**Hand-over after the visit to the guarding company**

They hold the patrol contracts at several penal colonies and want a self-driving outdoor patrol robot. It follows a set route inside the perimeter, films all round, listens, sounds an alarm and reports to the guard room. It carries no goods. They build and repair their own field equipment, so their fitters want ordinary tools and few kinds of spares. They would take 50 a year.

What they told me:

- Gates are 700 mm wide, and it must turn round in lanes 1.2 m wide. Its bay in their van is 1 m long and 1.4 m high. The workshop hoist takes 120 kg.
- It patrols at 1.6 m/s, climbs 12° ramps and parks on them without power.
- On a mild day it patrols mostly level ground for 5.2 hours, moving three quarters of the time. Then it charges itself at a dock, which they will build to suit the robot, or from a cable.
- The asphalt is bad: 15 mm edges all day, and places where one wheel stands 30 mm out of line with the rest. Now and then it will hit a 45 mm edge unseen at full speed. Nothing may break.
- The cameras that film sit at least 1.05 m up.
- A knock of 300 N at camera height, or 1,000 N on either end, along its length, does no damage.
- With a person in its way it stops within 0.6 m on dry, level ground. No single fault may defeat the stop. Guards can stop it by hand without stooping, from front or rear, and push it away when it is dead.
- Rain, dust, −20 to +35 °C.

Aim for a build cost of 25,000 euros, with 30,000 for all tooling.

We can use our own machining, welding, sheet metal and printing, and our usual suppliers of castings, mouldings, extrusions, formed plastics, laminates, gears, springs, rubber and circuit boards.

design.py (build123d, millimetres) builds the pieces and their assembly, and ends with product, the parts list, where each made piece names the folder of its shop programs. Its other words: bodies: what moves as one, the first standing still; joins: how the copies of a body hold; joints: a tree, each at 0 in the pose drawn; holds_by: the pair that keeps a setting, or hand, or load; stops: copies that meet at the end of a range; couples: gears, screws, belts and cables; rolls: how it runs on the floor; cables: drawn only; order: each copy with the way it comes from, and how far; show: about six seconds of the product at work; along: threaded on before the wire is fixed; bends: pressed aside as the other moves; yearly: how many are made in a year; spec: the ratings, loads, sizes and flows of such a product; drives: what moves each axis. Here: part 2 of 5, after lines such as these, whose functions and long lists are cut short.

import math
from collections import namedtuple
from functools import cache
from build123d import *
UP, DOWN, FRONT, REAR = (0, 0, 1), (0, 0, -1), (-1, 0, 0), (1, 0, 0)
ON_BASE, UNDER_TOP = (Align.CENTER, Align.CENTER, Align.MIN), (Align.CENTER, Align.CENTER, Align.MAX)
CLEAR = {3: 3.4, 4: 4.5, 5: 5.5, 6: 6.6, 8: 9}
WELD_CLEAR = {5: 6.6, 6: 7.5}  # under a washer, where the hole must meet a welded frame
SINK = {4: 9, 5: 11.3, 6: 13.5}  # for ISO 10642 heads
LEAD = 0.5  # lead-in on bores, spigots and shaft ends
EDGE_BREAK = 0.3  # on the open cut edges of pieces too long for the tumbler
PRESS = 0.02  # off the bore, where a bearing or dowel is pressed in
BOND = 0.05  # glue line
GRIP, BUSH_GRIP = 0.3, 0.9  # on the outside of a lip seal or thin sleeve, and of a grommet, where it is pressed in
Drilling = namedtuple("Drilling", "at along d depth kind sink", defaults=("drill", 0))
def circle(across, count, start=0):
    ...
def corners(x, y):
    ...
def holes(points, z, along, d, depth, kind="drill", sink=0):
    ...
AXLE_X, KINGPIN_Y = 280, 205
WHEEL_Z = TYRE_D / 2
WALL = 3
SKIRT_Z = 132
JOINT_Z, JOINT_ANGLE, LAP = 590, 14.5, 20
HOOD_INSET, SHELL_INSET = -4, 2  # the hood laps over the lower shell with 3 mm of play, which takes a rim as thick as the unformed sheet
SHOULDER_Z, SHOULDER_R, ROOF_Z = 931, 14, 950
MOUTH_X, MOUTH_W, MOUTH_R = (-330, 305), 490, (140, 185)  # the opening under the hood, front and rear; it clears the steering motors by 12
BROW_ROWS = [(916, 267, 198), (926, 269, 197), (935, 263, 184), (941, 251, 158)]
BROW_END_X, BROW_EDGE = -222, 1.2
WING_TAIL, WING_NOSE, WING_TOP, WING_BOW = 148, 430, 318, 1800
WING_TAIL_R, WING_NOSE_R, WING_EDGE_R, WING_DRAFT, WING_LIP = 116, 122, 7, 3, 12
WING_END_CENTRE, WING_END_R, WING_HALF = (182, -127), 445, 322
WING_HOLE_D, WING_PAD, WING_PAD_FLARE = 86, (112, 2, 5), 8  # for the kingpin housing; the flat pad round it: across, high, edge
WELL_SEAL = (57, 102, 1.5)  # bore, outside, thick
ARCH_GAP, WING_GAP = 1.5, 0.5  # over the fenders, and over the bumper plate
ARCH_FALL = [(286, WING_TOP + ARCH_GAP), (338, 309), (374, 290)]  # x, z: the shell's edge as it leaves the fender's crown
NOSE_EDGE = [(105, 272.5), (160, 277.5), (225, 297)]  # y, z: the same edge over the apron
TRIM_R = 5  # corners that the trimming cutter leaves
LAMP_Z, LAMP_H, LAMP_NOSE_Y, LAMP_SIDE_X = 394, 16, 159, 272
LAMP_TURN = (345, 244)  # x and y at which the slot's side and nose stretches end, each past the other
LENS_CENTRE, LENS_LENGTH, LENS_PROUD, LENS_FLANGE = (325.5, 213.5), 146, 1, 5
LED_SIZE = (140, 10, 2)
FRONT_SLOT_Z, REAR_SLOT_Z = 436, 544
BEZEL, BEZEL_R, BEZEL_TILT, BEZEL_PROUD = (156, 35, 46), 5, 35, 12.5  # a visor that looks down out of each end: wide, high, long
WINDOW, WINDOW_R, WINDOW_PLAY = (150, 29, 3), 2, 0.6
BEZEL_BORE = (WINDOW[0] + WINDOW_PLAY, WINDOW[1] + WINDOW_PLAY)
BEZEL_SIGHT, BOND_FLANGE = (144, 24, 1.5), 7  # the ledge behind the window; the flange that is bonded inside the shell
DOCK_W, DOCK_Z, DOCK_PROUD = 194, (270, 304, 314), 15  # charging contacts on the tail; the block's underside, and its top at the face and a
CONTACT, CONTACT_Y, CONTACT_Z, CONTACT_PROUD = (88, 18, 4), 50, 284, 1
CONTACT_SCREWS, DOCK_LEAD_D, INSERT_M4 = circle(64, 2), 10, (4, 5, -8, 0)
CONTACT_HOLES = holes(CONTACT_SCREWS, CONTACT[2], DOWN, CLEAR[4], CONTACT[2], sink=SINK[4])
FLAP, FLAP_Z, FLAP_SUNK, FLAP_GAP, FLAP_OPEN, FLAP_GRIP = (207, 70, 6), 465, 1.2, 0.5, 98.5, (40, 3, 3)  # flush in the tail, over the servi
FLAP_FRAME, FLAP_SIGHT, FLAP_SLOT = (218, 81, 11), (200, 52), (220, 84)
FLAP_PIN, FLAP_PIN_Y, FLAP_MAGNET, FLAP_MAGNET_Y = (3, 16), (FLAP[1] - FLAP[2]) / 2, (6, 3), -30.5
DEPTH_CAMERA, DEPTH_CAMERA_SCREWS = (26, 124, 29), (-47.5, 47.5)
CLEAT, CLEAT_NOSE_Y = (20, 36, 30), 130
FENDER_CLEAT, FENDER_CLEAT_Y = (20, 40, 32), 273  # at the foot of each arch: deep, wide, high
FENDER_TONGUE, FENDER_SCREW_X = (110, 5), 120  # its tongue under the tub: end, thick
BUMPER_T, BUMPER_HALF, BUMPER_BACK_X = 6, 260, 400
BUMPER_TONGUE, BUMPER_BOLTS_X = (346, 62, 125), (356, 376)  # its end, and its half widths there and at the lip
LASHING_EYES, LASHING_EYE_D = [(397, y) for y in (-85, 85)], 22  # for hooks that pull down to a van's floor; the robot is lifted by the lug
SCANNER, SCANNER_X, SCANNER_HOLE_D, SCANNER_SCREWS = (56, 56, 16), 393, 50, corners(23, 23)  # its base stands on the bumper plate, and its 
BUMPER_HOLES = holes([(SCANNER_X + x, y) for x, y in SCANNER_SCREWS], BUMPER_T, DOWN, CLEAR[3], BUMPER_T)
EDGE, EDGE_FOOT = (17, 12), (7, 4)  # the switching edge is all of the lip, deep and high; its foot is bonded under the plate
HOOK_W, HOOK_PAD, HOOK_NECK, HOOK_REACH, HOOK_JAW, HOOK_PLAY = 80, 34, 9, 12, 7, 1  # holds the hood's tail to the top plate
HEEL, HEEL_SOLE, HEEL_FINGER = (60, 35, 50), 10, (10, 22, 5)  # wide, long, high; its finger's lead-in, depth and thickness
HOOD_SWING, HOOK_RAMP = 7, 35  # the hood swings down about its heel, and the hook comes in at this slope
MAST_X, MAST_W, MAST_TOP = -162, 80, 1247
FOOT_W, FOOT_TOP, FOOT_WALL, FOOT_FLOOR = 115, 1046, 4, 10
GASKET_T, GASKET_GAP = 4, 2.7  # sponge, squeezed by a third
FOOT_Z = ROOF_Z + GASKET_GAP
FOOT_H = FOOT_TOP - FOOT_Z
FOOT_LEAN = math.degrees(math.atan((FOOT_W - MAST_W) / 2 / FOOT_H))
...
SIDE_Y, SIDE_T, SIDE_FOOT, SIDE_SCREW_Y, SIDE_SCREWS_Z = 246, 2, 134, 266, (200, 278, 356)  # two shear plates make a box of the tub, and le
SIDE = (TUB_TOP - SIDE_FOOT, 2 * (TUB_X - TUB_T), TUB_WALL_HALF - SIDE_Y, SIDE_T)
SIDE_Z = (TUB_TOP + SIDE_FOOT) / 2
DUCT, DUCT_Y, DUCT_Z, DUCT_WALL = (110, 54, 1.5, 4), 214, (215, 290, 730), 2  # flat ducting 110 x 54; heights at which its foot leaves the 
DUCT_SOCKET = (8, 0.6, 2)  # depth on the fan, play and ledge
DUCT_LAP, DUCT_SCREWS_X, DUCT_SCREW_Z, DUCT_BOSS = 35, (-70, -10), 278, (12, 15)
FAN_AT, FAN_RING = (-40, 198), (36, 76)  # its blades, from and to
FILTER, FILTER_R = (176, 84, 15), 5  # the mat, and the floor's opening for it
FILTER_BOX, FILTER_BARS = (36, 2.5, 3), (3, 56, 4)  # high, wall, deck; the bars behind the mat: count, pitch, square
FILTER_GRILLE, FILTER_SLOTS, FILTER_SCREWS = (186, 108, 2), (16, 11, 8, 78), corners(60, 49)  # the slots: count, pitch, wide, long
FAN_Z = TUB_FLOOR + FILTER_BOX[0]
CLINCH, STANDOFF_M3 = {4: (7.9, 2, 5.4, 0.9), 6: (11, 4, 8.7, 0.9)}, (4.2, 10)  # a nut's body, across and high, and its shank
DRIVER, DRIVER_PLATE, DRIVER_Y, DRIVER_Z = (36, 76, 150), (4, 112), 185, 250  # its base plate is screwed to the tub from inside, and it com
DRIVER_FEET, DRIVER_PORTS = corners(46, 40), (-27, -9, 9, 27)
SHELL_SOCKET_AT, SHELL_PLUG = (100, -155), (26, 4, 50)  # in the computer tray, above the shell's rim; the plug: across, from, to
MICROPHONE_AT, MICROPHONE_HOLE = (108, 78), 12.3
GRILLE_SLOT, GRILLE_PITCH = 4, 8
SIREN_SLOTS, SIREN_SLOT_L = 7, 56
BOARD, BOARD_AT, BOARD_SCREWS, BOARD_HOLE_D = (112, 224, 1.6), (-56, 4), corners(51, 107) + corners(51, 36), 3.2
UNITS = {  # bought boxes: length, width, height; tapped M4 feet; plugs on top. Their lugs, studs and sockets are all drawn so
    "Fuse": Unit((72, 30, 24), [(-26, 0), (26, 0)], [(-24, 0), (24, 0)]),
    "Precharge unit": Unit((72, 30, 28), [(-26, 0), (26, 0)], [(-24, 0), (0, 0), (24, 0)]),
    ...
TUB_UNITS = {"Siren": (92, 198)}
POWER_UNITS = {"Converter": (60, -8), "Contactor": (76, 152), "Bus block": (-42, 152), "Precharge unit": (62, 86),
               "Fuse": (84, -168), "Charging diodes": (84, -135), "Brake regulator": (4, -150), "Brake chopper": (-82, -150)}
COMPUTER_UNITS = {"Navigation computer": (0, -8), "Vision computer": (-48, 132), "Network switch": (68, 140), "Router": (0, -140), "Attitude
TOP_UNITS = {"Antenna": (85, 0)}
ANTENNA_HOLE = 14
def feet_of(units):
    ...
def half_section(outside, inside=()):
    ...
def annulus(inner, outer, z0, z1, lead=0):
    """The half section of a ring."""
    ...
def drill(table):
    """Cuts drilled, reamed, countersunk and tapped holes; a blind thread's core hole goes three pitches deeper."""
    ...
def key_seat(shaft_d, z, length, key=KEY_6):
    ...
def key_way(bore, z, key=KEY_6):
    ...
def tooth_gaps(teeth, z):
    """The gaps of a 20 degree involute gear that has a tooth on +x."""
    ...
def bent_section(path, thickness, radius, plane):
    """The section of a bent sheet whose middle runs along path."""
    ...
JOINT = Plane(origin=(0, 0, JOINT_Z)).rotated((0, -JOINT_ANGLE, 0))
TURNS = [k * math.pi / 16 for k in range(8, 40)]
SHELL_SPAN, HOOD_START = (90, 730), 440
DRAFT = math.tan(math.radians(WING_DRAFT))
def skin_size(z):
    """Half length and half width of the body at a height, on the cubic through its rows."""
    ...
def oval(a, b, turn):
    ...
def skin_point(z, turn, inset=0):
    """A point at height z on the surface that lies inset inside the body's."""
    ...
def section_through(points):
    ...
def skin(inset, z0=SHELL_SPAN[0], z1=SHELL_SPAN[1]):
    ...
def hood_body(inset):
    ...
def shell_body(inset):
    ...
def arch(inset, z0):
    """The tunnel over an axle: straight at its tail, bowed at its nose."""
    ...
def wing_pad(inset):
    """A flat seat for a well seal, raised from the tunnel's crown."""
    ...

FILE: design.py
@cache
def wing_body(inset, z0):
    foot, high = WING_END_R - inset - (z0 - 1 - SKIRT_Z) * DRAFT, WING_TOP
    with BuildPart() as body:
        add(arch(inset, z0))
        for side in (1, -1):
            with Locations((WING_END_CENTRE[0], side * WING_END_CENTRE[1], z0 - 1)):
                Cone(foot, foot - high * DRAFT, high, align=ON_BASE, rotation=(0, 0, 180), mode=Mode.INTERSECT)
        ends = [f for f in body.faces() if abs(f.center().Y) > KINGPIN_Y]
        fillet([e for f in ends for e in f.edges() if e.center().Z > z0 + 1], WING_EDGE_R - inset)
        add(wing_pad(inset))
    return body.part


def arch_line(gap, z0):
    """x, z of the tunnel's tail, gap outside it: the foot, and the start, middle and end of its round."""
    centre = Vector(WING_TAIL + (WING_TOP - WING_TAIL_R - SKIRT_Z) * DRAFT + WING_TAIL_R * math.hypot(1, DRAFT), WING_TOP - WING_TAIL_R)
    round_ = [centre + Vector(-(WING_TAIL_R + gap), 0).rotate(Axis.Z, -a) for a in (WING_DRAFT, 45, 90)]
    return [(round_[0].X - (round_[0].Y - z0) * DRAFT, z0), *[(p.X, p.Y) for p in round_]]


def fender_opening():
    """The opening in each end of a wing, seen along y."""
    foot, *tail = arch_line(-WING_LIP, SKIRT_Z - 10)
    nose_x = WING_NOSE - WING_BOW + math.sqrt(WING_BOW**2 - BUMPER_HALF**2) - WING_LIP
    radius = nose_x - (WING_TOP - WING_NOSE_R - SKIRT_Z) * DRAFT - tail[2][0] - WING_LIP
    with BuildSketch() as opening:
        with BuildLine():
            Line(foot, tail[0])
            ThreePointArc(*tail)
            crown = Line(tail[2], (tail[2][0] + WING_LIP, tail[2][1]))
            nose = JernArc(crown @ 1, (1, 0), radius, WING_DRAFT - 90)
            drop = Line(nose @ 1, ((nose @ 1).X + ((nose @ 1).Y - foot[1]) * DRAFT, foot[1]))
            Line(drop @ 1, foot)
        make_face()
    return opening.sketch


def arch_opening():
    """The lower shell's cut over a fender, seen along y."""
    foot, *tail = arch_line(ARCH_GAP, SKIRT_Z - 10)
    with BuildSketch() as opening:
        with BuildLine():
            Line(foot, tail[0])
            ThreePointArc(*tail)
            Line(tail[2], ARCH_FALL[0])
            ThreePointArc(*ARCH_FALL)
            Polyline(ARCH_FALL[2], (ARCH_FALL[2][0] + 20, ARCH_FALL[2][1] - 22), (WING_NOSE, foot[1]), foot)
        make_face()
    return opening.sketch


def nose_opening():
    """The lower shell's cut over an apron, seen along x."""
    with BuildSketch() as opening:
        with BuildLine():
            Line((0, NOSE_EDGE[0][1]), NOSE_EDGE[0])
            ThreePointArc(*NOSE_EDGE)
            Polyline(NOSE_EDGE[2], (NOSE_EDGE[2][0], SKIRT_Z - 10), (0, SKIRT_Z - 10))
            mirror(about=Plane.YZ)
        make_face()
    return opening.sketch


def lamp_slots(start, end):
    with BuildSketch() as slots:
        with GridLocations(start + end, 0, 2, 1), Locations((0, LAMP_Z)):
            SlotOverall(end - start, LAMP_H)
    return slots.sketch


def slot_plane(z):
    """The plane that touches the shell's outside at the +x end."""
    lean = (skin_size(z - 1)[0] - skin_size(z + 1)[0]) / 2
    return Plane(origin=skin_point(z, 0, SHELL_INSET), x_dir=(0, 1, 0), z_dir=(1, 0, lean))


def sight_plane(z):
    """The face of a visor at the +x end."""
    return Plane(origin=slot_plane(z).origin + Vector(BEZEL_PROUD, 0, 0), x_dir=(0, 1, 0), z_dir=Vector(REAR).rotate(Axis.Y, BEZEL_TILT))


def sensor_slot(z, margin=0):
    face = sight_plane(z)
    low, high = [face.from_local_coords((0, s * BEZEL[1] / 2)) for s in (-1, 1)]
    bottom, top = round(low.Z - 1), math.ceil(Axis(high, face.z_dir).intersect(slot_plane(z).offset(-WALL - 2)).Z)
    with BuildSketch() as slot:
        with Locations((0, (bottom + top) / 2)):
            RectangleRounded(BEZEL[0] + 2 + 2 * margin, top - bottom + 2 * margin, TRIM_R + margin)
    return slot.sketch


def flap_slot(margin=0):
    with BuildSketch() as slot:
        with Locations((0, FLAP_Z)):
            RectangleRounded(FLAP_SLOT[0] + 2 * margin, FLAP_SLOT[1] + 2 * margin, TRIM_R + margin)
    return slot.sketch


def dock_lead_holes():
    with BuildSketch() as leads:
        with Locations((-CONTACT_Y, CONTACT_Z), (CONTACT_Y, CONTACT_Z)):
            Circle(DOCK_LEAD_D / 2)
    return leads.sketch


def shell_mouth():
    with BuildSketch(Plane(origin=(MOUTH_X[0], 0, LAMP_Z))) as mouth:
        Rectangle(MOUTH_X[1] - MOUTH_X[0], MOUTH_W, align=(Align.MIN, Align.CENTER))
        for end in (0, -1):
            fillet(mouth.vertices().group_by(Axis.X)[end], MOUTH_R[end])
    return mouth.sketch


def ledge_z(x):
    """The height of the lower shell's top."""
    return JOINT_Z + LAP / math.cos(math.radians(JOINT_ANGLE)) + x * math.tan(math.radians(JOINT_ANGLE))


HOOD_PIVOT = (MOUTH_X[1] + HEEL_SOLE, 0, ledge_z(MOUTH_X[1] + HEEL_SOLE))


def make_hood():
    with BuildPart() as hood:
        add(hood_body(0))
        add(hood_body(WALL), mode=Mode.SUBTRACT)
        split(bisect_by=JOINT, keep=Keep.TOP)
        drill(HOOD_HOLES + holes([(MAST_X, 0)], ROOF_Z, DOWN, MAST_BORE, WALL + 1))
    return hood.part


def make_hood_hook():
    """Bonded under the roof. Its upper jaw bears a hand on the roof, and its ramp stops the hood's tail from being prised up."""
    edge, roof, slope = TOP_PLATE_X + TOP_PLATE[0] / 2, ROOF_Z - WALL - BOND, math.tan(math.radians(HOOK_RAMP))
    throat, tip, back, over = edge + HOOK_PLAY, edge - HOOK_REACH, edge + HOOK_PLAY + HOOK_NECK, TOP_Z + TOP_PLATE[2] + HOOK_PLAY
    ramp = lambda x: TOP_Z - HOOK_PLAY * math.hypot(1, slope) + (x - edge) * slope
    with BuildPart() as hook:
        with BuildSketch(Plane.XZ):
            Polygon((back - HOOK_PAD, roof), (tip, over), (throat, over), (throat, ramp(throat)), (tip, ramp(tip)), (tip, ramp(tip) - HOOK_JAW), (back, ramp(back) - 2 * HOOK_JAW), (back, roof), align=None)
        extrude(amount=HOOK_W / 2, both=True)
    return hook.part


def make_hood_heel():
    """Bonded in the hood's tail. Its sole stands on the shell's ledge, and its finger behind the ledge keeps the hood from sliding aft."""
    (wide, long, high), (lead, deep, thick), (x, _, z) = HEEL, HEEL_FINGER, HOOD_PIVOT
    throat = MOUTH_X[1] - HOOK_PLAY
    root = ledge_z(throat)
    with BuildPart() as heel:
        with BuildSketch(Plane.XZ):
            Polygon((throat, root), (x, z), (throat + long, z + lead), (throat + long, z + high), (throat - thick, z + high),
                    (throat - lead - thick, root), (throat - lead - thick, root - deep), (throat - lead, root - deep), (throat, root - thick), align=None)
        extrude(amount=wide / 2, both=True)
        add(hood_body(WALL + BOND), mode=Mode.INTERSECT)
    return heel.part


def make_brow():
    """The lip over the hood's front; bonded on, as a formed hood can't overhang"""
    with BuildPart() as brow:
        loft([section_through([oval(a, b, t) + Vector(0, 0, z) for t in TURNS]) for z, a, b in BROW_ROWS])
        split(bisect_by=Plane.YZ.offset(BROW_END_X), keep=Keep.BOTTOM)
        add(hood_body(0), mode=Mode.SUBTRACT)
        extrude(section(hood_body(0), Plane.XY.offset(BROW_ROWS[-1][0] - BROW_EDGE), mode=Mode.PRIVATE), amount=2 * BROW_EDGE, dir=UP, mode=Mode.SUBTRACT)
    return brow.part


def make_lower_shell():
    with BuildPart() as shell:
        add(shell_body(0))
        add(shell_body(WALL), mode=Mode.SUBTRACT)
        split(bisect_by=Plane.XY.offset(SKIRT_Z), keep=Keep.TOP)
        extrude(shell_mouth(), amount=SHELL_SPAN[1] - LAMP_Z, mode=Mode.SUBTRACT)
        # arches and lamp slots in the flanks
        with BuildSketch(Plane.XZ):
            add(arch_opening())
            mirror(about=Plane.YZ)
        extrude(amount=WING_HALF, both=True, mode=Mode.SUBTRACT)
        for side in (Plane.XZ.offset(KINGPIN_Y), Plane.XZ.offset(-WING_HALF)):
            with BuildSketch(side):
                add(lamp_slots(LAMP_SIDE_X, LAMP_TURN[0]))
            extrude(amount=WING_HALF - KINGPIN_Y, mode=Mode.SUBTRACT)
        # apron edge, lamp slots and sensor slot in each end; the flap and the dock's leads in the tail
        for end, slot_z in ((-1, FRONT_SLOT_Z), (1, REAR_SLOT_Z)):
            with BuildSketch(Plane(origin=(end * (AXLE_X + 30), 0, 0), x_dir=(0, end, 0), z_dir=(end, 0, 0))):
                add(nose_opening())
                add(lamp_slots(LAMP_NOSE_Y, LAMP_TURN[1]))
                add(sensor_slot(slot_z))
                if end > 0:
                    add([flap_slot(), dock_lead_holes()])
            extrude(amount=WING_NOSE - AXLE_X, mode=Mode.SUBTRACT)
    return shell.part


def make_wing():
    """Apron, both fenders and the wheel wells' liner of one axle."""
    with BuildPart() as wing:
        add(wing_body(0, SKIRT_Z + WING_GAP))
        add(wing_body(WALL, SKIRT_Z - 20), mode=Mode.SUBTRACT)
        with BuildSketch(Plane.XZ):
            add(fender_opening())
        extrude(amount=WING_HALF, both=True, mode=Mode.SUBTRACT)
        drill(holes([(AXLE_X, -KINGPIN_Y), (AXLE_X, KINGPIN_Y)], WING_TOP + WING_PAD[1], DOWN, WING_HOLE_D, 20))
    return wing.part


def make_well_seal():
    """Closes a wing's hole round the kingpin housing, which slides in it as the axle rocks."""
    bore, outside, thick = WELL_SEAL
    with BuildPart() as seal:
        with BuildSketch():
            Circle(outside / 2)
            Circle(bore / 2, mode=Mode.SUBTRACT)
        extrude(amount=thick)
    return seal.part


def make_flank_seal():
    """Foam tape on the tub's edge, at its free size."""
    with BuildPart() as tape:
        with Locations((0, TUB_HALF - TUB_T / 2, ARM_TOP + TUB_EDGE_H - 1)):
            Box(2 * (TUB_X - TUB_T), *FLANK_TAPE, align=(Align.CENTER, Align.MIN, Align.MAX))
    return tape.part


def make_cleat():
    """Bonded inside a wing."""
    deep, wide, high = CLEAT
    with BuildPart() as cleat:
        with BuildSketch(Plane.XZ):
            Polygon((-deep / 2, 0), (deep / 2, 0), (deep / 2 - high * DRAFT, high), (deep / 2 - 6, high), (-deep / 2, high / 2), align=None)
        extrude(amount=wide / 2, both=True)
        drill(holes([(0, 0)], 0, UP, 6, high / 2 - 2))
    return cleat.part


def make_fender_cleat():
    """Bonded at the foot of an arch, it ties the fender to the tub's floor."""
    (deep, wide, high), (end, thick) = FENDER_CLEAT, FENDER_TONGUE
    wall = lambda z: WING_TAIL + WALL + BOND + (z - SKIRT_Z) * DRAFT
    root, top = wall(ARM_TOP), ARM_TOP + high
    with BuildPart() as cleat:
        with BuildSketch(Plane.XZ):
            Polygon((end, ARM_TOP), (end, ARM_TOP - thick), (root + thick, ARM_TOP - thick), (root + deep, SKIRT_Z), (root + deep, SKIRT_Z + thick),
                    (wall(top) + thick, top), (wall(top), top), (root, ARM_TOP), align=None)
        extrude(amount=wide / 2, both=True)
        drill(holes([(FENDER_SCREW_X, 0)], ARM_TOP, DOWN, CLEAR[5], thick))
    return cleat.part


def lamp_outline(length, high):
    with BuildSketch(Plane(origin=(*LENS_CENTRE, LAMP_Z), x_dir=(-1, 1, 0), z_dir=(1, 1, 0))) as shape:
        SlotOverall(length, high)
    return shape.sketch


@cache
def lamp_layer(inset, length, high):
    with BuildPart() as layer:
        extrude(lamp_outline(length, high), amount=40, both=True)
        add(skin(inset), mode=Mode.INTERSECT)
    return layer.part


def make_lamp_lens(mirrored=False):
    """Fills the corner slot; its flange is bonded to the shell's inside."""
    with BuildPart() as lens:
        add(lamp_layer(SHELL_INSET - LENS_PROUD, LENS_LENGTH, LAMP_H - 0.6))
        add(lamp_layer(SHELL_INSET + WALL + BOND, LENS_LENGTH + 2 * LENS_FLANGE, LAMP_H + 2 * LENS_FLANGE))
        add(skin(SHELL_INSET + 2 * WALL), mode=Mode.SUBTRACT)
        if mirrored:
            mirror(about=Plane.XZ, mode=Mode.REPLACE)
    return lens.part


def make_lamp_lens_a():
    return make_lamp_lens()


def make_lamp_lens_b():
    return make_lamp_lens(mirrored=True)


def make_led_strip(mirrored=False):
    with BuildPart() as strip:
        add(lamp_layer(SHELL_INSET + 2 * WALL + BOND, *LED_SIZE[:2]))
        add(skin(SHELL_INSET + 2 * WALL + LED_SIZE[2]), mode=Mode.SUBTRACT)
        if mirrored:
            mirror(about=Plane.XZ, mode=Mode.REPLACE)
    return strip.part


def depth_camera_at(z):
    """The middle of a depth camera's underside, at the +x end."""
    face = sight_plane(z)
    return Plane(origin=face.from_local_coords((0, -BEZEL_BORE[1] / 2, -WINDOW[2] - BEZEL_SIGHT[2] - LEAD - DEPTH_CAMERA[0] / 2)), x_dir=face.z_dir, z_dir=face.y_dir)


def bond_flange(shape):
    """A layer on the shell's inside at the +x end, with this outline as seen along x."""
    with BuildPart() as flange:
        with BuildSketch(Plane.YZ.offset(AXLE_X)):
            add(shape)
        extrude(amount=WING_NOSE - AXLE_X)
        add(skin(SHELL_INSET + WALL + BOND), mode=Mode.INTERSECT)
        add(skin(SHELL_INSET + 2 * WALL), mode=Mode.SUBTRACT)
    return flange.part


def make_bezel(z):
    """A visor that comes through the shell from inside."""
    face, seat = sight_plane(z), depth_camera_at(z)
    with BuildPart() as bezel:
        add(bond_flange(sensor_slot(z, BOND_FLANGE)))
        with BuildSketch(face):
            RectangleRounded(*BEZEL[:2], BEZEL_R)
        extrude(amount=-BEZEL[2])
        for depth, size, reach in ((0, BEZEL_BORE, WINDOW[2]), (0, BEZEL_SIGHT[:2], BEZEL[2]), (WINDOW[2] + BEZEL_SIGHT[2], BEZEL_BORE, BEZEL[2])):
            with BuildSketch(face.offset(-depth)):
                RectangleRounded(*size, WINDOW_R)
            extrude(amount=-reach, mode=Mode.SUBTRACT)
        drill([Drilling(seat.from_local_coords((0, y)), -seat.z_dir, CLEAR[4], (BEZEL[1] - BEZEL_BORE[1]) / 2) for y in DEPTH_CAMERA_SCREWS])
    return bezel.part


def make_front_bezel():
    return make_bezel(FRONT_SLOT_Z)


def make_rear_bezel():
    return make_bezel(REAR_SLOT_Z)


def make_window():
    with BuildPart() as window:
        with BuildSketch():
            RectangleRounded(*WINDOW[:2], WINDOW_R)
        extrude(amount=WINDOW[2])
    return window.part


DOCK_FACE = round(skin_point(CONTACT_Z, 0, SHELL_INSET).X + DOCK_PROUD)
CONTACT_SEATS = [Plane(origin=(DOCK_FACE + CONTACT_PROUD - CONTACT[2], y, CONTACT_Z), x_dir=(0, 1, 0), z_dir=REAR) for y in (-CONTACT_Y, CONTACT_Y)]
FLAP_SEAT = slot_plane(FLAP_Z).offset(-FLAP_SUNK - FLAP[2])


def make_dock_block():
    """Bonded on the tail, over the apron; it holds the two contacts that meet the charging dock."""
    (low, eave, high), root = DOCK_Z, DOCK_FACE - DOCK_PROUD - WALL
    with BuildPart() as block:
        with BuildSketch(Plane.XZ):
            Polygon((root - WALL, low), (DOCK_FACE, low), (DOCK_FACE, eave), (root - WALL, high), align=None)
        extrude(amount=DOCK_W / 2, both=True)
        fillet(block.faces().sort_by(Axis.X)[-1].edges(), 1.5)
        add(skin(SHELL_INSET - BOND), mode=Mode.SUBTRACT)
        for seat in CONTACT_SEATS:
            with BuildSketch(seat):
                RectangleRounded(CONTACT[0] + WINDOW_PLAY, CONTACT[1] + WINDOW_PLAY, WINDOW_R)
            extrude(amount=CONTACT[2], mode=Mode.SUBTRACT)
            drill([Drilling(seat.from_local_coords(p), FRONT, d, DOCK_PROUD + WALL) for points, d in ((CONTACT_SCREWS, INSERT_M4[1]), ([(0, 0)], DOCK_LEAD_D)) for p in points])
    return block.part


def make_dock_contact():
    """Its lead is soldered to its back."""
    with BuildPart() as contact:
        with BuildSketch():
            RectangleRounded(*CONTACT[:2], WINDOW_R)
        extrude(amount=CONTACT[2])
        drill(CONTACT_HOLES)
    return contact.part


def flap_pins(seat, reach):
    """Points on the flap's hinge line, reach to each side of its middle, with the way inward."""
    return [(seat.from_local_coords((s * reach, FLAP_PIN_Y, FLAP[2] / 2)), -s * seat.x_dir) for s in (-1, 1)]


def make_flap_frame():
    """Bonded in the tail from inside."""
    face = FLAP_SEAT.offset(FLAP[2])
    with BuildPart() as frame:
        add(bond_flange(flap_slot(BOND_FLANGE)))
        with BuildSketch(face):
            RectangleRounded(*FLAP_FRAME[:2], TRIM_R)
        extrude(amount=-FLAP_FRAME[2])
        with BuildSketch(FLAP_SEAT):
            Rectangle(FLAP[0] + 2 * FLAP_GAP, FLAP[1] + 2 * FLAP_GAP)
        extrude(amount=FLAP_FRAME[2], mode=Mode.SUBTRACT)
        with BuildSketch(FLAP_SEAT):
            RectangleRounded(*FLAP_SIGHT, TRIM_R)
        extrude(amount=-FLAP_FRAME[2], mode=Mode.SUBTRACT)
        drill([Drilling(p, way, FLAP_PIN[0] + 2 * BOND, FLAP_PIN[1]) for p, way in flap_pins(FLAP_SEAT, FLAP_SLOT[0] / 2 + BOND_FLANGE)])
        drill([Drilling(FLAP_SEAT.from_local_coords((0, FLAP_MAGNET_Y)), -FLAP_SEAT.z_dir, FLAP_MAGNET[0] + 4 * BOND, FLAP_MAGNET[1])])
    return frame.part


def make_service_flap():
    """Hangs on two pins."""
    wide, high, thick = FLAP
    with BuildPart() as flap:
        with BuildSketch(Plane.YZ):
            Polygon((-high / 2, 0), (FLAP_PIN_Y, 0), (FLAP_PIN_Y, thick), (-high / 2, thick), align=None)
            with Locations((FLAP_PIN_Y, thick / 2)):
                Circle(thick / 2)
        extrude(amount=wide / 2, both=True)
        with Locations((0, FLAP_MAGNET_Y, thick)):
            Box(*FLAP_GRIP, align=ON_BASE)
        drill([Drilling(p, way, FLAP_PIN[0] + 0.4, FLAP_PIN[1] - 4) for p, way in flap_pins(Plane.XY, wide / 2)])
        drill(holes([(0, FLAP_MAGNET_Y)], 0, UP, FLAP_MAGNET[0] + 4 * BOND, FLAP_MAGNET[1]))
    return flap.part


def shell_bracket_path():
    wide, high, thick = BRACKET
    knee = BRACKET_REACH - thick / 2
    return [(-BRACKET_BACK, thick / 2), (knee, thick / 2), (knee - high * math.sin(math.radians(BRACKET_LEAN)), thick / 2 + high * math.cos(math.radians(BRACKET_LEAN)))]


def make_shell_bracket():
    with BuildPart() as bracket:
        extrude(bent_section(shell_bracket_path(), BRACKET[2], BRACKET[2] + 1, Plane.YZ), amount=BRACKET[0] / 2, both=True)
        drill(holes([(0, 0)], 0, UP, BRACKET_HOLE_D, BRACKET[2]))
    return bracket.part


def bumper_blank():
    end, narrow, wide = BUMPER_TONGUE
    with BuildSketch() as shape:
        with Locations((BUMPER_BACK_X, 0)):
            Rectangle(60, 2 * BUMPER_HALF, align=(Align.MIN, Align.CENTER))
        Polygon((end, narrow), (end, -narrow), (BUMPER_BACK_X, -wide), (BUMPER_BACK_X, wide), align=None)
        with Locations((WING_NOSE - WING_BOW, 0)):
            Circle(WING_BOW, mode=Mode.INTERSECT)
        fillet([v for v in shape.vertices() if v.X < BUMPER_BACK_X + 1], 6)
        with Locations([(x, y) for x in BUMPER_BOLTS_X for y in (-ARM_Y, ARM_Y)]):
            Circle(CLEAR[6] / 2, mode=Mode.SUBTRACT)
        with Locations((CLEAT_NOSE_X, -CLEAT_NOSE_Y), (CLEAT_NOSE_X, CLEAT_NOSE_Y)):
            Circle(6 / 2, mode=Mode.SUBTRACT)
        with Locations(LASHING_EYES):
            Circle(LASHING_EYE_D / 2, mode=Mode.SUBTRACT)
        with Locations((SCANNER_X, 0)):
            Circle(SCANNER_HOLE_D / 2, mode=Mode.SUBTRACT)
    return shape.sketch


def make_bumper_plate():
    with BuildPart() as plate:
        extrude(bumper_blank(), amount=BUMPER_T)
        outside = [edge for face in plate.faces().filter_by(Plane.XY) for edge in face.outer_wire().edges()]
        eyes = [edge for edge in plate.edges().filter_by(GeomType.CIRCLE) if math.isclose(2 * edge.radius, LASHING_EYE_D)]
        chamfer(outside + eyes, EDGE_BREAK)
        drill(BUMPER_HOLES)
    return plate.part


def make_switching_edge():
    """A hollow rubber contact strip, bonded to the bumper plate's edge and underside. It switches after 2 mm and gives 10 more."""
    span = math.degrees(math.asin(BUMPER_HALF / WING_BOW))
    far = Axis((WING_NOSE - WING_BOW, 0, 0), UP)
    with BuildPart() as edge:
        with BuildSketch(Plane.XZ, mode=Mode.PRIVATE) as section:
            with Locations((WING_NOSE, -EDGE_FOOT[1])):
                Rectangle(*EDGE, align=Align.MIN)
                Rectangle(*EDGE_FOOT, align=(Align.MAX, Align.MIN))
            fillet(section.vertices().group_by(Axis.X)[-1], 5)
        revolve(section.sketch.rotate(far, -span), far, 2 * span)
    return edge.part


# ================================================================ mast
STOP_PLANE = Plane(origin=(-FOOT_W / 2 + (STOP_Z - FOOT_Z) * math.tan(math.radians(FOOT_LEAN)), 0, STOP_Z - FOOT_Z), x_dir=(0, -1, 0), z_dir=(-1, 0, math.tan(math.radians(FOOT_LEAN))))
DECK_SCREW_SEAT = MAST_W / 2 - 0.5


def make_mast_gasket():
    with BuildPart() as gasket:
        with BuildSketch():
            RectangleRounded(FOOT_W - 1, FOOT_W - 1, 2)
            Circle(MAST_BORE / 2, mode=Mode.SUBTRACT)
            with Locations(MAST_BOLTS + GUIDES):
                Circle(SLEEVE_FOOT_D / 2 - GRIP, mode=Mode.SUBTRACT)
        extrude(amount=GASKET_T)
    return gasket.part


def make_mast_sleeve():
    with BuildPart() as sleeve:
        revolve(half_section(SLEEVE_OUTSIDE, SLEEVE_INSIDE))
    return sleeve.part


def make_mast_guide():
    with BuildPart() as guide:
        revolve(half_section(GUIDE_OUTSIDE))
    return guide.part

def make_mast_foot():
    width = lambda z: FOOT_W - (FOOT_W - MAST_W) * z / FOOT_H
    with BuildPart() as foot:
        for z in (0, FOOT_H):
            with BuildSketch(Plane.XY.offset(z)):
                RectangleRounded(width(z), width(z), 2)
        loft()
        for z in (FOOT_FLOOR, FOOT_H - FOOT_NECK_H):
            with BuildSketch(Plane.XY.offset(z)):
                RectangleRounded(width(z) - 2 * FOOT_WALL, width(z) - 2 * FOOT_WALL, 2)
        loft(mode=Mode.SUBTRACT)
        with BuildSketch(Plane.XY.offset(FOOT_H)):
            RectangleRounded(FOOT_NECK, FOOT_NECK, 2)
        extrude(amount=-FOOT_NECK_H - 1, mode=Mode.SUBTRACT)
        Cylinder(FOOT_COLLAR[0] / 2, FOOT_FLOOR + FOOT_COLLAR[1], align=ON_BASE)
        drill(holes(MAST_BOLTS, 0, UP, SLEEVE_D + SLEEVE_PLAY, FOOT_FLOOR) + holes([(0, 0)], 0, UP, MAST_BORE, FOOT_FLOOR + FOOT_COLLAR[1]))
        drill([Drilling((s * FOOT_W / 2, 0, FOOT_FLOOR + 1), (-s, 0, 0), WEEP_D, 2.5 * FOOT_WALL) for s in (-1, 1)])
        drill([Drilling(STOP_PLANE.origin.rotate(Axis.Z, a), -STOP_PLANE.z_dir.rotate(Axis.Z, a), PANEL_HOLE, FOOT_WALL + 1) for a in (0, 180)])
        with Locations([(x, y, LEAD + GUIDE_PLAY - SLEEVE_FOOT_H) for x, y in GUIDES]):
            Cone(SLEEVE_FOOT_D / 2, GUIDE_TIP_D / 2, GUIDE_H, align=ON_BASE, mode=Mode.SUBTRACT)
        for x, y in circle(2, 4):  # sunk screws that hold the deck
            seat = (DECK_SCREW_SEAT * x, DECK_SCREW_SEAT * y, FOOT_H + DECK_SCREW_Z)
            drill([Drilling(seat, (-x, -y, 0), CLEAR[4], 6, sink=SINK[4]), Drilling(seat, (x, y, 0), SINK[4], 4)])
    return foot.part


def make_lidar_deck():
    middle, (wide, deep) = sum(DECK_ORING), DECK_GROOVE
    with BuildPart() as deck:
        with BuildSketch():
            RectangleRounded(MAST_W, MAST_W, PLATE_R)
        extrude(amount=DECK_T)
        with BuildSketch():
            RectangleRounded(DECK_SPIGOT, DECK_SPIGOT, SPIGOT_R)
        extrude(amount=-DECK_SPIGOT_H)
        chamfer(deck.edges().group_by(Axis.Z)[0], LEAD)
        revolve(annulus(middle - wide, middle + wide, DECK_T - deep, DECK_T), mode=Mode.SUBTRACT)
        drill(DECK_HOLES + DECK_SIDE_HOLES + holes([(0, 0)], DECK_T, DOWN, DECK_BORE, DECK_T + DECK_SPIGOT_H) + holes(POSTS, 0, UP, *POST_BORE))
    return deck.part


def make_mast_post():
    with BuildPart() as post:
        Box(POST_W, POST_W, POST_H, align=ON_BASE)
        drill(POST_HOLES)
    return post.part


def make_head_floor():
    with BuildPart() as floor:
        with BuildSketch():
            RectangleRounded(MAST_W, MAST_W, PLATE_R)
        extrude(amount=-FLOOR_T)
        with BuildSketch():
            RectangleRounded(HEAD_SPIGOT, HEAD_SPIGOT, SPIGOT_R)
        extrude(amount=SPIGOT_H)
        chamfer(floor.edges().group_by(Axis.Z)[-1], LEAD)
        drill(FLOOR_HOLES + holes(POSTS, 0, DOWN, *POST_BORE) + [h for points, d, deep in FLOOR_BORES for h in holes(points, -FLOOR_T, UP, d, deep)])
    return floor.part


def make_head_tube():
    with BuildPart() as tube:
        with BuildSketch():
            Rectangle(MAST_W, MAST_W)
            Rectangle(MAST_W - 2 * HEAD_WALL, MAST_W - 2 * HEAD_WALL, mode=Mode.SUBTRACT)
        extrude(amount=HEAD_H)
        drill(HEAD_HOLES)
    return tube.part


def make_head_cap():
    with BuildPart() as cap:
        with BuildSketch():
            RectangleRounded(MAST_W, MAST_W, PLATE_R)
        extrude(amount=CAP_T)
        with BuildSketch():
            RectangleRounded(HEAD_SPIGOT, HEAD_SPIGOT, POST_W / 2)
        extrude(amount=-CAP_SPIGOT_H)
        chamfer(cap.edges().group_by(Axis.Z)[0] + cap.edges().group_by(Axis.Z)[-1], LEAD)
        drill(CAP_HOLES)
    return cap.part


# ================================================================ wheel
def make_rim():
    with BuildPart() as rim:
        revolve(half_section(RIM_OUTSIDE, RIM_INSIDE))
        drill(RIM_HOLES)
    return rim.part


def make_hub_cover():
    start, wide, root = ORING_GROOVE
    with BuildPart() as cover:
        revolve(half_section(COVER_OUTSIDE, COVER_INSIDE))
        revolve(annulus(root, DRUM_D, start, start + wide), mode=Mode.SUBTRACT)
        drill(COVER_HOLES)
    return cover.part


def make_axle():
    with BuildPart() as axle:
        revolve(half_section(AXLE_OUTSIDE, AXLE_INSIDE))
        extrude(key_seat(BEARING_6004[0], 0, STATOR_KEY_L), amount=KEY_6.wide, mode=Mode.SUBTRACT)
        drill(AXLE_HOLES)
    return axle.part


def lead_slot():
    """The leads are laid in from the carrier's open back; the slot passes over them as the carrier slides up to the axle's side hole."""
    with BuildSketch(Plane.XY.offset(-ROOM)) as slot:
        with Locations((0, -LEAD_BRANCH)):
            SlotCenterToCenter(STATOR_BORE / 2, LEAD_SLOT_W, rotation=90)
    return slot.sketch


def make_stator_carrier():
    with BuildPart() as carrier:
        revolve(half_section(CARRIER_OUTSIDE, CARRIER_INSIDE))
        extrude(key_way(BEARING_6004[0], -ROOM), amount=2 * ROOM, mode=Mode.SUBTRACT)
        drill(CARRIER_HOLES)
        extrude(lead_slot(), amount=ROOM + LEAD_SLOT_FLOOR, mode=Mode.SUBTRACT)
    return carrier.part


def make_axle_washer():
    with BuildPart() as washer:
        revolve(half_section(AXLE_WASHER_OUTSIDE, AXLE_WASHER_INSIDE))
    return washer.part


FORK_PATH = [(FORK_W / 2, FORK_Z + FORK_T / 2), (-FORK_Y - FORK_T / 2, FORK_Z + FORK_T / 2), (-FORK_Y - FORK_T / 2, WHEEL_Z - FORK_W / 2)]


def make_fork():
    """One bent plate, over the tyre and down its inner side."""
    wide, start, lowest = FORK_SLOT
    with BuildPart() as fork:
        extrude(bent_section(FORK_PATH, FORK_T, FORK_R, Plane.YZ), amount=FORK_W / 2, both=True)
        fillet(fork.edges().filter_by(Axis.Z).group_by(Axis.Y)[-1], FORK_END_R)
        fillet(fork.edges().filter_by(Axis.Y).group_by(Axis.Z)[0], FORK_END_R)
        with BuildPart(mode=Mode.SUBTRACT) as slot:
            with Locations((0, -start, lowest)):
                Box(wide, FORK_Y, FORK_Y, align=(Align.CENTER, Align.MAX, Align.MIN))
            fillet(slot.edges().filter_by(Axis.Z).group_by(Axis.Y)[-1] + slot.edges().filter_by(Axis.Y).group_by(Axis.Z)[0], FORK_SLOT_R)
        drill(FORK_HOLES + FORK_PILOTS)
    return fork.part


# ================================================================ steering
def make_kingpin():
    wide, root = KINGPIN_RELIEF
    with BuildPart() as pin:
        revolve(half_section(KINGPIN_OUTSIDE, KINGPIN_INSIDE))
        revolve(annulus(root, KINGPIN_THREAD[0] + 1, KINGPIN_SHOULDER, KINGPIN_SHOULDER + wide), mode=Mode.SUBTRACT)
        extrude(key_seat(BEARING_32005[0], GEAR_KEY_Z, GEAR_KEY_L), amount=KEY_6.wide, mode=Mode.SUBTRACT)
        drill(KINGPIN_HOLES)
    return pin.part


def make_kingpin_housing():
    with BuildPart() as housing:
        revolve(half_section(HOUSING_OUTSIDE, HOUSING_INSIDE))
        drill(HOUSING_HOLES)
    return housing.part


def make_bearing_spacer():
    with BuildPart() as spacer:
        revolve(half_section(SPACER_OUTSIDE, SPACER_INSIDE))
    return spacer.part


def make_gear_shim():
    return make_ring(SPACER_BORE, SPACER_D, 0, SHIM_T)


def make_steering_gear():
    with BuildPart() as gear:
        revolve(half_section(GEAR_OUTSIDE, GEAR_INSIDE))
        extrude(tooth_gaps(GEAR_TEETH, GEAR_Z[0]), amount=GEAR_Z[1] - GEAR_Z[0], mode=Mode.SUBTRACT)
        extrude(key_way(BEARING_32005[0], BEARING_TOP), amount=GEAR_Z[1], mode=Mode.SUBTRACT)
        drill(GEAR_HOLES)
    return gear.part


def make_pinion():
    with BuildPart() as pinion:
        revolve(half_section(PINION_OUTSIDE, PINION_INSIDE))
        extrude(tooth_gaps(PINION_TEETH, PINION_Z[0]), amount=PINION_Z[1] - PINION_Z[0], mode=Mode.SUBTRACT)
        extrude(key_way(MOTOR_SHAFT_D, PINION_Z[0], KEY_3), amount=PINION_HUB[1] - PINION_Z[0], mode=Mode.SUBTRACT)
        drill(PINION_HOLES)
    return pinion.part


def case_outline():
    with BuildSketch() as shape:
        Circle(CASE_R)
        Rectangle(2 * CASE_R, CASE_BACK, align=(Align.CENTER, Align.MAX))
        fillet(shape.vertices().group_by(Axis.Y)[0], CASE_CORNER)
    return shape.sketch


STOP_TRACK = [Vector(0, STOP_PIN_R).rotate(Axis.Z, a) for a in (-STOP_TRACK_HALF, 0, STOP_TRACK_HALF)]


def stop_track():
    with BuildSketch(Plane.XY.offset(BEAM_T)) as track:
        SlotArc(Edge.make_three_point_arc(*STOP_TRACK), STOP_TRACK_W)
    return track.sketch


def make_gear_case():
    """Covers the gears, stops the steering at both ends, and carries the steering motor and the encoder."""
    with BuildPart() as case:
        with BuildSketch(Plane.XY.offset(BEAM_T)):
            add(case_outline())
        extrude(amount=CASE_H)
        drill(holes([(0, 0)], BEAM_T, UP, GEAR_ROOM_D, GEAR_ROOM_TOP - BEAM_T) + holes([(0, 0)], BEAM_T, UP, NUT_ROOM_D, CASE_H - CASE_LID) + holes([(0, PINION_Y)], BEAM_T, UP, PINION_ROOM_D, CASE_H - CASE_LID))
        extrude(stop_track(), amount=CASE_H - CASE_LID, dir=UP, mode=Mode.SUBTRACT)
        drill(CASE_HOLES + CASE_TOP_HOLES + [Drilling((*at, CASE_TOP), DOWN, d, CASE_LID, sink=d + 2 * LEAD) for at, d in CASE_BORES])
    return case.part


def beam_outline():
    with BuildSketch() as shape:
        SlotCenterToCenter(2 * KINGPIN_Y, BEAM_W + 4, rotation=90)
        Rectangle(BEAM_W, 3 * KINGPIN_Y, mode=Mode.INTERSECT)
    return shape.sketch


def make_axle_beam():
    with BuildPart() as beam:
        extrude(beam_outline(), amount=BEAM_T)
        drill(BEAM_HOLES + holes(at_kingpins([(0, 0)]), 0, UP, HOUSING_PILOT_D, BEAM_T))
    return beam.part


# ================================================================ rocker and frames
def make_pivot_block():
    with BuildPart() as block:
        Box(*BLOCK, align=ON_BASE)
        drill([Drilling((s * BLOCK[0] / 2, 0, BLOCK[2] / 2), (-s, 0, 0), BUSH_D, BLOCK[0] / 2, sink=BUSH_D + 2 * LEAD) for s in (-1, 1)] + BLOCK_HOLES)
    return block.part


def make_pivot_bush():
    with BuildPart() as bush:
        revolve(half_section(BUSH_OUTSIDE, BUSH_INSIDE))
    return bush.part


def make_pivot_shaft():
    wide, root = KINGPIN_RELIEF
    with BuildPart() as shaft:
        revolve(half_section(SHAFT_OUTSIDE))
        revolve(annulus(root, KINGPIN_THREAD[0] + 1, SHAFT_OUTSIDE[1][1] - wide, SHAFT_OUTSIDE[1][1]), mode=Mode.SUBTRACT)
        drill(SHAFT_HOLES)
    return shaft.part


def make_pivot_lug():
    half = RAIL_Y - RAIL[0] / 2
    side = [(LUG_BELLY[0], LUG_BELLY[1]), (half - 20, LUG_END[0] + 2), (half, LUG_END[0] + 2), (half, LUG_END[1])]
    with BuildPart() as lug:
        with BuildSketch() as shape:
            Polygon(*side, *[(-x, y) for x, y in side[::-1]], align=None)
            fillet([v for v in shape.vertices() if abs(v.X) < half - 1], 20)
        extrude(amount=LUG_T)
        drill(LUG_HOLES)
    return lug.part


def make_tube(section, x0, x1, table=()):
    """A length of box section along x."""
    wide, high, wall, corner = section
    with BuildPart() as tube:
        with BuildSketch(Plane.YZ.offset(x0)):
            if corner:
                RectangleRounded(wide, high, corner)
                RectangleRounded(wide - 2 * wall, high - 2 * wall, corner - wall, mode=Mode.SUBTRACT)
            else:
                Rectangle(wide, high)
                Rectangle(wide - 2 * wall, high - 2 * wall, mode=Mode.SUBTRACT)
        extrude(amount=x1 - x0)
        drill(table)
    return tube.part


TUBES = {
    "rail": (RAIL, *RAIL_X, RAIL_HOLES),
    "cross_member": (CROSS, -CROSS_HALF, CROSS_HALF, CROSS_HOLES),
    "bumper_arm": (ARM, -ARM_HALF, ARM_HALF, ARM_HOLES),
    "upright": (TUBE, -UPRIGHT_L / 2, UPRIGHT_L / 2, UPRIGHT_HOLES),
    "rung": (TUBE, -RUNG_L / 2, RUNG_L / 2, RUNG_HOLES),
    "cross_rung": (TUBE, -CROSS_RUNG_L / 2, CROSS_RUNG_L / 2, VENT_HOLE),
    "mast_stool": (STOOL, 0, STOOL_L, []),
    "air_duct": (DUCT, *DUCT_Z[1:], []),
}


def make_rail():
    return make_tube(*TUBES["rail"])


def make_cross_member():
    return make_tube(*TUBES["cross_member"])


def make_bumper_arm():
    return make_tube(*TUBES["bumper_arm"])


def make_arm_plug():
    """Closes the end of a bumper arm, which lies toward -x."""
    (wide, high, wall, corner), (deep, thick), (hole, rise) = ARM, ARM_PLUG, ARM_PLUG_HOLE
    with BuildPart() as bung:
        with BuildSketch(Plane.YZ):
            RectangleRounded(wide - 2 * wall - LEAD, high - 2 * wall - LEAD, corner)
        extrude(amount=-deep)
        chamfer(bung.edges().group_by(Axis.X)[0], LEAD)
        with BuildSketch(Plane.YZ):
            RectangleRounded(wide, high - 1, corner)
        extrude(amount=thick)
        drill([Drilling((thick, ARM_CABLE_Y, rise), FRONT, hole, deep + thick)])
    return bung.part


def make_upright():
    return make_tube(*TUBES["upright"])


def make_rung():
    return make_tube(*TUBES["rung"])


def make_cross_rung():
    return make_tube(*TUBES["cross_rung"])


def make_mast_stool():
    return make_tube(*TUBES["mast_stool"])


def make_beam_pad():
    with BuildPart() as pad:
        Box(*BEAM_PAD, align=ON_BASE)
        drill(BEAM_PAD_HOLES)
    return pad.part


def make_screw_pad():
    with BuildPart() as pad:
        Box(*SCREW_PAD, align=ON_BASE)
        drill(SCREW_PAD_HOLES)
    return pad.part


def make_foot_bar():
    with BuildPart() as bar:
        with BuildSketch():
            RectangleRounded(*FOOT_BAR[:2], 8)
        extrude(amount=FOOT_BAR[2])
        drill(FOOT_BAR_HOLES)
    return bar.part


def make_top_plate():
    with BuildPart() as plate:
        with BuildSketch():
            with Locations((TOP_PLATE_X, 0)):
                RectangleRounded(*TOP_PLATE[:2], TOP_PLATE_R)
            with Locations((TOP_WINDOW[0], 0)):
                RectangleRounded(*TOP_WINDOW[1:], mode=Mode.SUBTRACT)
            with Locations((MAST_X, 0)):
                Circle(MAST_BORE / 2 + 5, mode=Mode.SUBTRACT)
            with Locations(TOP_UNITS["Antenna"]):
                Circle(ANTENNA_HOLE / 2, mode=Mode.SUBTRACT)
        extrude(amount=TOP_PLATE[2])
        drill(TOP_PLATE_HOLES)
    return plate.part


TOP_PLATE_HOLES = holes(feet_of(TOP_UNITS), TOP_PLATE[2], DOWN, CLEAR[4], TOP_PLATE[2])


def make_lifting_lug():
    """Welded on the top plate over an upright, and turned to the middle. With the hood off, a four-leg sling takes the robot 590 above its centre of mass."""
    (long, high, thick), (eye, eye_y) = LIFTING_LUG, LIFTING_EYE
    with BuildPart() as lug:
        with BuildSketch() as shape:
            Rectangle(long, high, align=(Align.CENTER, Align.MIN))
            fillet(shape.vertices().group_by(Axis.Y)[-1], high - eye_y)
            with Locations((0, eye_y)):
                Circle(eye / 2, mode=Mode.SUBTRACT)
        extrude(amount=thick)
    return lug.part


def make_mast_plate():
    with BuildPart() as plate:
        with BuildSketch():
            RectangleRounded(*MAST_PLATE[:2], 8)
            Circle(MAST_BORE / 2, mode=Mode.SUBTRACT)
        extrude(amount=MAST_PLATE[2])
        drill(MAST_PLATE_HOLES)
    return plate.part


# ================================================================ sheet metal
def channel_path(half, high, thick):
    """The middle of a channel that stands on z = 0, given by its outside."""
    return [(-half + thick / 2, high), (-half + thick / 2, thick / 2), (half - thick / 2, thick / 2), (half - thick / 2, high)]


TUB_R = TUB_T + 1
TUB_EDGE_HALF = TUB_X - 2 * TUB_T - TUB_R - 2
TUB_WALL_HOLES = [(y, CROSS_Z - ARM_TOP, WELD_CLEAR[6]) for y in TUB_BOLTS_Y] + [(s * DRIVER_Y + y, DRIVER_Z - ARM_TOP + z, CLINCH[4][2]) for s in (-1, 1) for y, z in DRIVER_FEET]
TUB_WALL_HOLES += [(s * SIDE_SCREW_Y, z - ARM_TOP, CLINCH[6][2]) for s in (-1, 1) for z in SIDE_SCREWS_Z]
RUNNER_SCREWS = [(s * RUNNER_X, y) for s in (-1, 1) for y in RUNNER_SCREWS_Y]
GRILLE_SCREWS, FENDER_SCREWS = [(FAN_AT[0] + x, FAN_AT[1] + y) for x, y in FILTER_SCREWS], corners(FENDER_SCREW_X, FENDER_CLEAT_Y)


def siren_grille():
    with BuildSketch() as grille:
        with Locations(TUB_UNITS["Siren"]), GridLocations(GRILLE_PITCH, 0, SIREN_SLOTS, 1):
            SlotOverall(SIREN_SLOT_L, GRILLE_SLOT, rotation=90)
    return grille.sketch

def tub_floor_cuts():
    """Holes for screws, clinch nuts, leads and the microphone, the filter's opening, and the grille under the siren."""
    with BuildSketch() as cuts:
        for points, d in ((corners(ARM_TUB_X, ARM_Y), CLEAR[6]), (circle(2 * CLAMP_ROD_X, 2), CLINCH[6][2]), (GRILLE_SCREWS + FENDER_SCREWS, CLINCH[4][2]), (feet_of(TUB_UNITS), CLEAR[4]),
                          (RUNNER_SCREWS, CLEAR[5]), ([MICROPHONE_AT], MICROPHONE_HOLE), (corners(ARM_CABLE_X, ARM_Y - ARM_CABLE_Y), GROMMET[2] + 1.5)):
            with Locations(points):
                Circle(d / 2)
        with Locations(FAN_AT):
            RectangleRounded(*FILTER[:2], FILTER_R)
        add(siren_grille())
    return cuts.sketch


def make_tub():
    """Carries the battery, and spreads the drivers' heat."""
    with BuildPart() as tub:
        extrude(bent_section(channel_path(TUB_X, TUB_TOP - ARM_TOP, TUB_T), TUB_T, TUB_R, Plane.XZ), amount=TUB_WALL_HALF, both=True)
        extrude(bent_section(channel_path(TUB_HALF, TUB_EDGE_H, TUB_T), TUB_T, TUB_R, Plane.YZ), amount=TUB_EDGE_HALF, both=True)
        extrude(tub_floor_cuts(), amount=TUB_T, mode=Mode.SUBTRACT)
        grille = siren_grille()
        chamfer([e for e in tub.edges().group_by(Axis.Z)[0] if grille.distance_to(e @ 0.5) < 0.01], EDGE_BREAK)
        drill([Drilling((-TUB_X, y, z), (1, 0, 0), d, 2 * TUB_X) for y, z, d in TUB_WALL_HOLES])
    return tub.part


SIDE_FLANGE_HOLES = [(z - SIDE_Z, SIDE_SCREW_Y - SIDE_Y) for z in SIDE_SCREWS_Z]
SIDE_DUCT_HOLES = [(-x, DUCT_SCREW_Z - SIDE_Z) for x in DUCT_SCREWS_X]


def make_tub_side():
    """Stands between the tub's walls with its flanges outward; the left one comes off for the battery."""
    long, wide, high, thick = SIDE
    with BuildPart() as side:
        extrude(bent_section(channel_path(wide / 2, high, thick), thick, thick, Plane.XZ), amount=long / 2, both=True)
        drill([Drilling((-wide / 2, y, z), REAR, CLEAR[6], wide) for y, z in SIDE_FLANGE_HOLES] + holes(SIDE_DUCT_HOLES, 0, UP, CLEAR[5], thick))
    return side.part


def make_service_panel():
    """Stands on the frame behind the flap, so that its heavy leads stay when the shell is lifted."""
    foot, wide, high, thick = PANEL
    path = [(PANEL_X - foot, thick / 2), (PANEL_X - thick / 2, thick / 2), (PANEL_X - thick / 2, high)]
    with BuildPart() as panel:
        extrude(bent_section(path, thick, thick + 1, Plane.XZ), amount=wide / 2, both=True)
        drill(holes([(PANEL_BOLT_X, -RAIL_Y), (PANEL_BOLT_X, RAIL_Y)], 0, UP, WELD_CLEAR[6], thick) + [Drilling((PANEL_X, y, z), FRONT, d, thick) for y, z, d in PANEL_HOLES])
    return panel.part


def make_filter_box():
    """Sealed on the floor round the filter's opening. Bars hold the mat down, so that all of it feeds the fan on the deck."""
    (long, wide, thick), (high, wall, deck), (bars, pitch, square) = FILTER, FILTER_BOX, FILTER_BARS
    with BuildPart() as box:
        with BuildSketch():
            RectangleRounded(long + 2 * wall, wide + 2 * wall, FILTER_R + wall)
        extrude(amount=high)
        with BuildSketch():
            RectangleRounded(long, wide, FILTER_R)
        extrude(amount=high - deck, mode=Mode.SUBTRACT)
        with Locations((0, 0, thick - TUB_T)), GridLocations(pitch, 0, bars, 1):
            Box(square, wide + wall, square, align=ON_BASE)
        drill(holes([(0, 0)], high, DOWN, FAN_RING[1], deck) + holes(UNITS["Fan"].feet, high, DOWN, CLEAR[4], deck))
    return box.part


def make_filter_grille():
    """Comes off from below, and the mat with it."""
    count, pitch, wide, long = FILTER_SLOTS
    with BuildPart() as grille:
        with BuildSketch():
            RectangleRounded(*FILTER_GRILLE[:2], FILTER_R)
            with GridLocations(pitch, 0, count, 1):
                SlotOverall(long, wide, rotation=90, mode=Mode.SUBTRACT)
            with Locations(FILTER_SCREWS):
                Circle(CLEAR[4] / 2, mode=Mode.SUBTRACT)
        extrude(amount=FILTER_GRILLE[2])
    return grille.part


def make_duct_foot():
    """Sits on the fan, which blows filtered air up the duct to the computers."""
    (x, y), (square, _, fan_h), (deep, play, ledge) = FAN_AT, UNITS["Fan"].size, DUCT_SOCKET
    (wide, thick, _, corner), seat, socket = DUCT, FAN_Z + fan_h, square + play
    with BuildPart() as foot:
        for grow, mode in ((DUCT_WALL, Mode.ADD), (-ledge, Mode.SUBTRACT)):
            for z in (seat - deep, DUCT_Z[0]):
                with BuildSketch(Plane(origin=(x, y, z))):
                    RectangleRounded(socket + 2 * grow, socket + 2 * grow, 3 + grow)
            for z in (DUCT_Z[1], DUCT_Z[1] + DUCT_LAP):
                with BuildSketch(Plane(origin=(x, DUCT_Y, z))):
                    RectangleRounded(wide + play + 2 * grow, thick + play + 2 * grow, corner + grow)
            loft(ruled=True, mode=mode)
        with BuildSketch(Plane(origin=(x, y, seat))):
            RectangleRounded(socket, socket, 3)
        extrude(amount=-deep, mode=Mode.SUBTRACT)
        with BuildSketch(Plane(origin=(x, DUCT_Y, DUCT_Z[1]))):
            RectangleRounded(wide + play, thick + play, corner)
        extrude(amount=DUCT_LAP, mode=Mode.SUBTRACT)
        with BuildSketch(Plane.XZ.offset(-SIDE_Y)):
            with Locations([(u, DUCT_SCREW_Z) for u in DUCT_SCREWS_X]):
                Circle(DUCT_BOSS[0] / 2)
        extrude(amount=DUCT_BOSS[1])
        drill([Drilling((u, SIDE_Y, DUCT_SCREW_Z), (0, -1, 0), 6, DUCT_BOSS[1] - DUCT_WALL) for u in DUCT_SCREWS_X])
    return foot.part


def make_air_duct():
    return make_tube(*TUBES["air_duct"])


def battery_tray_cuts():
    with BuildSketch() as cuts:
        with Locations([(x, y - BATTERY_TRAY_Y) for x, y in RUNNER_SCREWS]):
            Circle(CLEAR[5] / 2)
    return cuts.sketch


def make_battery_tray():
    """Lies under the runners, on their screws; its flanges hold the battery fore and aft."""
    long, wide, high, thick = BATTERY_TRAY
    with BuildPart() as tray:
        extrude(bent_section(channel_path(wide / 2, high, thick), thick, thick, Plane.XZ), amount=long / 2, both=True)
        extrude(battery_tray_cuts(), amount=thick, mode=Mode.SUBTRACT)
    return tray.part


def make_battery_runner():
    """Its x runs across the robot; the horn at its end stops the battery, and the seat's step keeps it from sliding back."""
    step, stop = [BATTERY_Y + s * (BATTERY[1] / 2 + BATTERY_PLAY) for s in (-1, 1)]
    seat, (ramp, drop) = RUNNER_H - RUNNER_SEAT, RUNNER_RAMP
    with BuildPart() as runner:
        with BuildSketch():
            Polygon((RUNNER_START, 0), (stop + RUNNER_HORN, 0), (stop + RUNNER_HORN, RUNNER_H + RUNNER_HORN), (stop, RUNNER_H + RUNNER_HORN), (stop, seat), (step, seat), (step, RUNNER_H),
                    (RUNNER_START + ramp, RUNNER_H), (RUNNER_START, RUNNER_H - drop), align=None)
        extrude(amount=RUNNER_T)
        drill(RUNNER_HOLES)
    return runner.part


def tray_cuts(units, standoffs=(), sockets=()):
    with BuildSketch() as cuts:
        for points, d in ((corners(TRAY_BOLT_X, RAIL_Y), WELD_CLEAR[5]), (feet_of(units), CLEAR[4]), (standoffs, STANDOFF_M3[0]), (sockets, PANEL_HOLE)):
            if points:
                with Locations(points):
                    Circle(d / 2)
    return cuts.sketch


BOARD_POSTS = [(BOARD_AT[0] + x, BOARD_AT[1] + y) for x, y in BOARD_SCREWS]


def make_tray(units, standoffs=(), sockets=()):
    with BuildPart() as tray:
        extrude(bent_section(channel_path(TRAY[0] / 2, TRAY_FLANGE, TRAY[2]), TRAY[2], TRAY[2], Plane.XZ), amount=TRAY[1] / 2, both=True)
        extrude(tray_cuts(units, standoffs, sockets), amount=TRAY[2], mode=Mode.SUBTRACT)
    return tray.part


def make_power_tray():
    return make_tray(POWER_UNITS, BOARD_POSTS)


def make_computer_tray():
    return make_tray(COMPUTER_UNITS, sockets=[SHELL_SOCKET_AT])


def make_battery_clamp():
    long, wide, high, thick = CLAMP
    with BuildPart() as clamp:
        extrude(bent_section(channel_path(wide / 2, high, thick), thick, thick, Plane.YZ), amount=long / 2, both=True)
        drill(holes(circle(2 * CLAMP_ROD_X, 2), 0, UP, CLEAR[6], thick))
    return clamp.part


def make_battery_mat():
    """Bonded under the clamp."""
    with BuildPart() as mat:
        with BuildSketch():
            RectangleRounded(BATTERY[0], CLAMP[1] - 4 * CLAMP[3], 3)
        extrude(amount=MAT_T)
    return mat.part


def make_safety_board():
    with BuildPart() as board:
        with BuildSketch():
            Rectangle(*BOARD[:2])
            with Locations(BOARD_SCREWS):
                Circle(BOARD_HOLE_D / 2, mode=Mode.SUBTRACT)
        extrude(amount=BOARD[2])
    return board.part


# ================================================================ standard parts
HEADS = {"ISO4762": {3: (5.5, 3, 2.5), 4: (7, 4, 3), 5: (8.5, 5, 4), 6: (10, 6, 5), 8: (13, 8, 6)},  # head across, high, key
         "ISO7380": {3: (5.7, 1.65, 2), 4: (7.6, 2.2, 2.5), 5: (9.5, 2.75, 3), 6: (10.5, 3.3, 4)},
         "ISO10642": {4: (8.96, 2.48, 2.5), 5: (11.2, 3.1, 3), 6: (13.44, 3.72, 4)}}
NUTS = {6: (10, 5.2, 7), 20: (30, 10, 10), 22: (27, 4, 4), 12: (15, 3, 3)}  # across flats, hexagon high, high
WASHERS, SEALING_WASHER = {4: (4.3, 9, 0, 0.8), 5: (5.3, 10, 0, 1), 6: (6.4, 12, 0, 1.6), 20: (21, 37, 0, 3)}, (6.4, 16, 0, 1.6)


@cache
def make_screw(name):
    standard, size = name.split(" M")
    d, length = map(int, size.split("x"))
    across, high, key = HEADS[standard][d]
    head = {"ISO4762": [(d / 2, 0), (across / 2, 0), (across / 2, high, d / 10)],
            "ISO7380": [(d / 2, 0), (across / 2, 0), (across / 2, high / 5), (across * 0.4, high * 0.65), (key * 0.65, high)],
            "ISO10642": [(d / 2, -high), (across / 2, 0)]}[standard]
    with BuildPart() as screw:
        revolve(half_section([(d / 2, -length, d / 10), *head]))
        with BuildSketch(Plane.XY.offset(head[-1][1])):
            RegularPolygon(key / 2, 6, major_radius=False)
        extrude(amount=-0.55 * high, mode=Mode.SUBTRACT)
    return screw.part


@cache
def make_nut(d):
    flats, hexagon, high = NUTS[d]
    with BuildPart() as nut:
        with BuildSketch():
            RegularPolygon(flats / 2, 6, major_radius=False)
        extrude(amount=hexagon)
        Cylinder(0.46 * flats, high, align=ON_BASE)
        Cylinder(d / 2, high, align=ON_BASE, mode=Mode.SUBTRACT)
    return nut.part


@cache
def make_ring(inner, outer, z0, z1, lead=0):
    with BuildPart() as ring:
        revolve(annulus(inner, outer, z0, z1, lead))
    return ring.part


@cache
def make_pin(d, z0, z1):
    with BuildPart() as pin:
        revolve(half_section([(d / 2, z0, 0.3), (d / 2, z1, 0.3)]))
    return pin.part


def make_spring_pin(d, long, wall):
    with BuildPart() as pin:
        revolve(annulus(d - 2 * wall, d + PRESS, 0, long, 0.3))
        Box(d, wall / 2, long, align=(Align.MIN, Align.CENTER, Align.MIN), mode=Mode.SUBTRACT, rotation=(0, 0, 90))
    return pin.part


def make_inner_ring(bearing):
    return make_ring(bearing[0], bearing[3], 0, bearing[2])


def make_outer_ring(bearing):
    return make_ring(bearing[3] + 0.6, bearing[1], 0, bearing[2], 0.3)
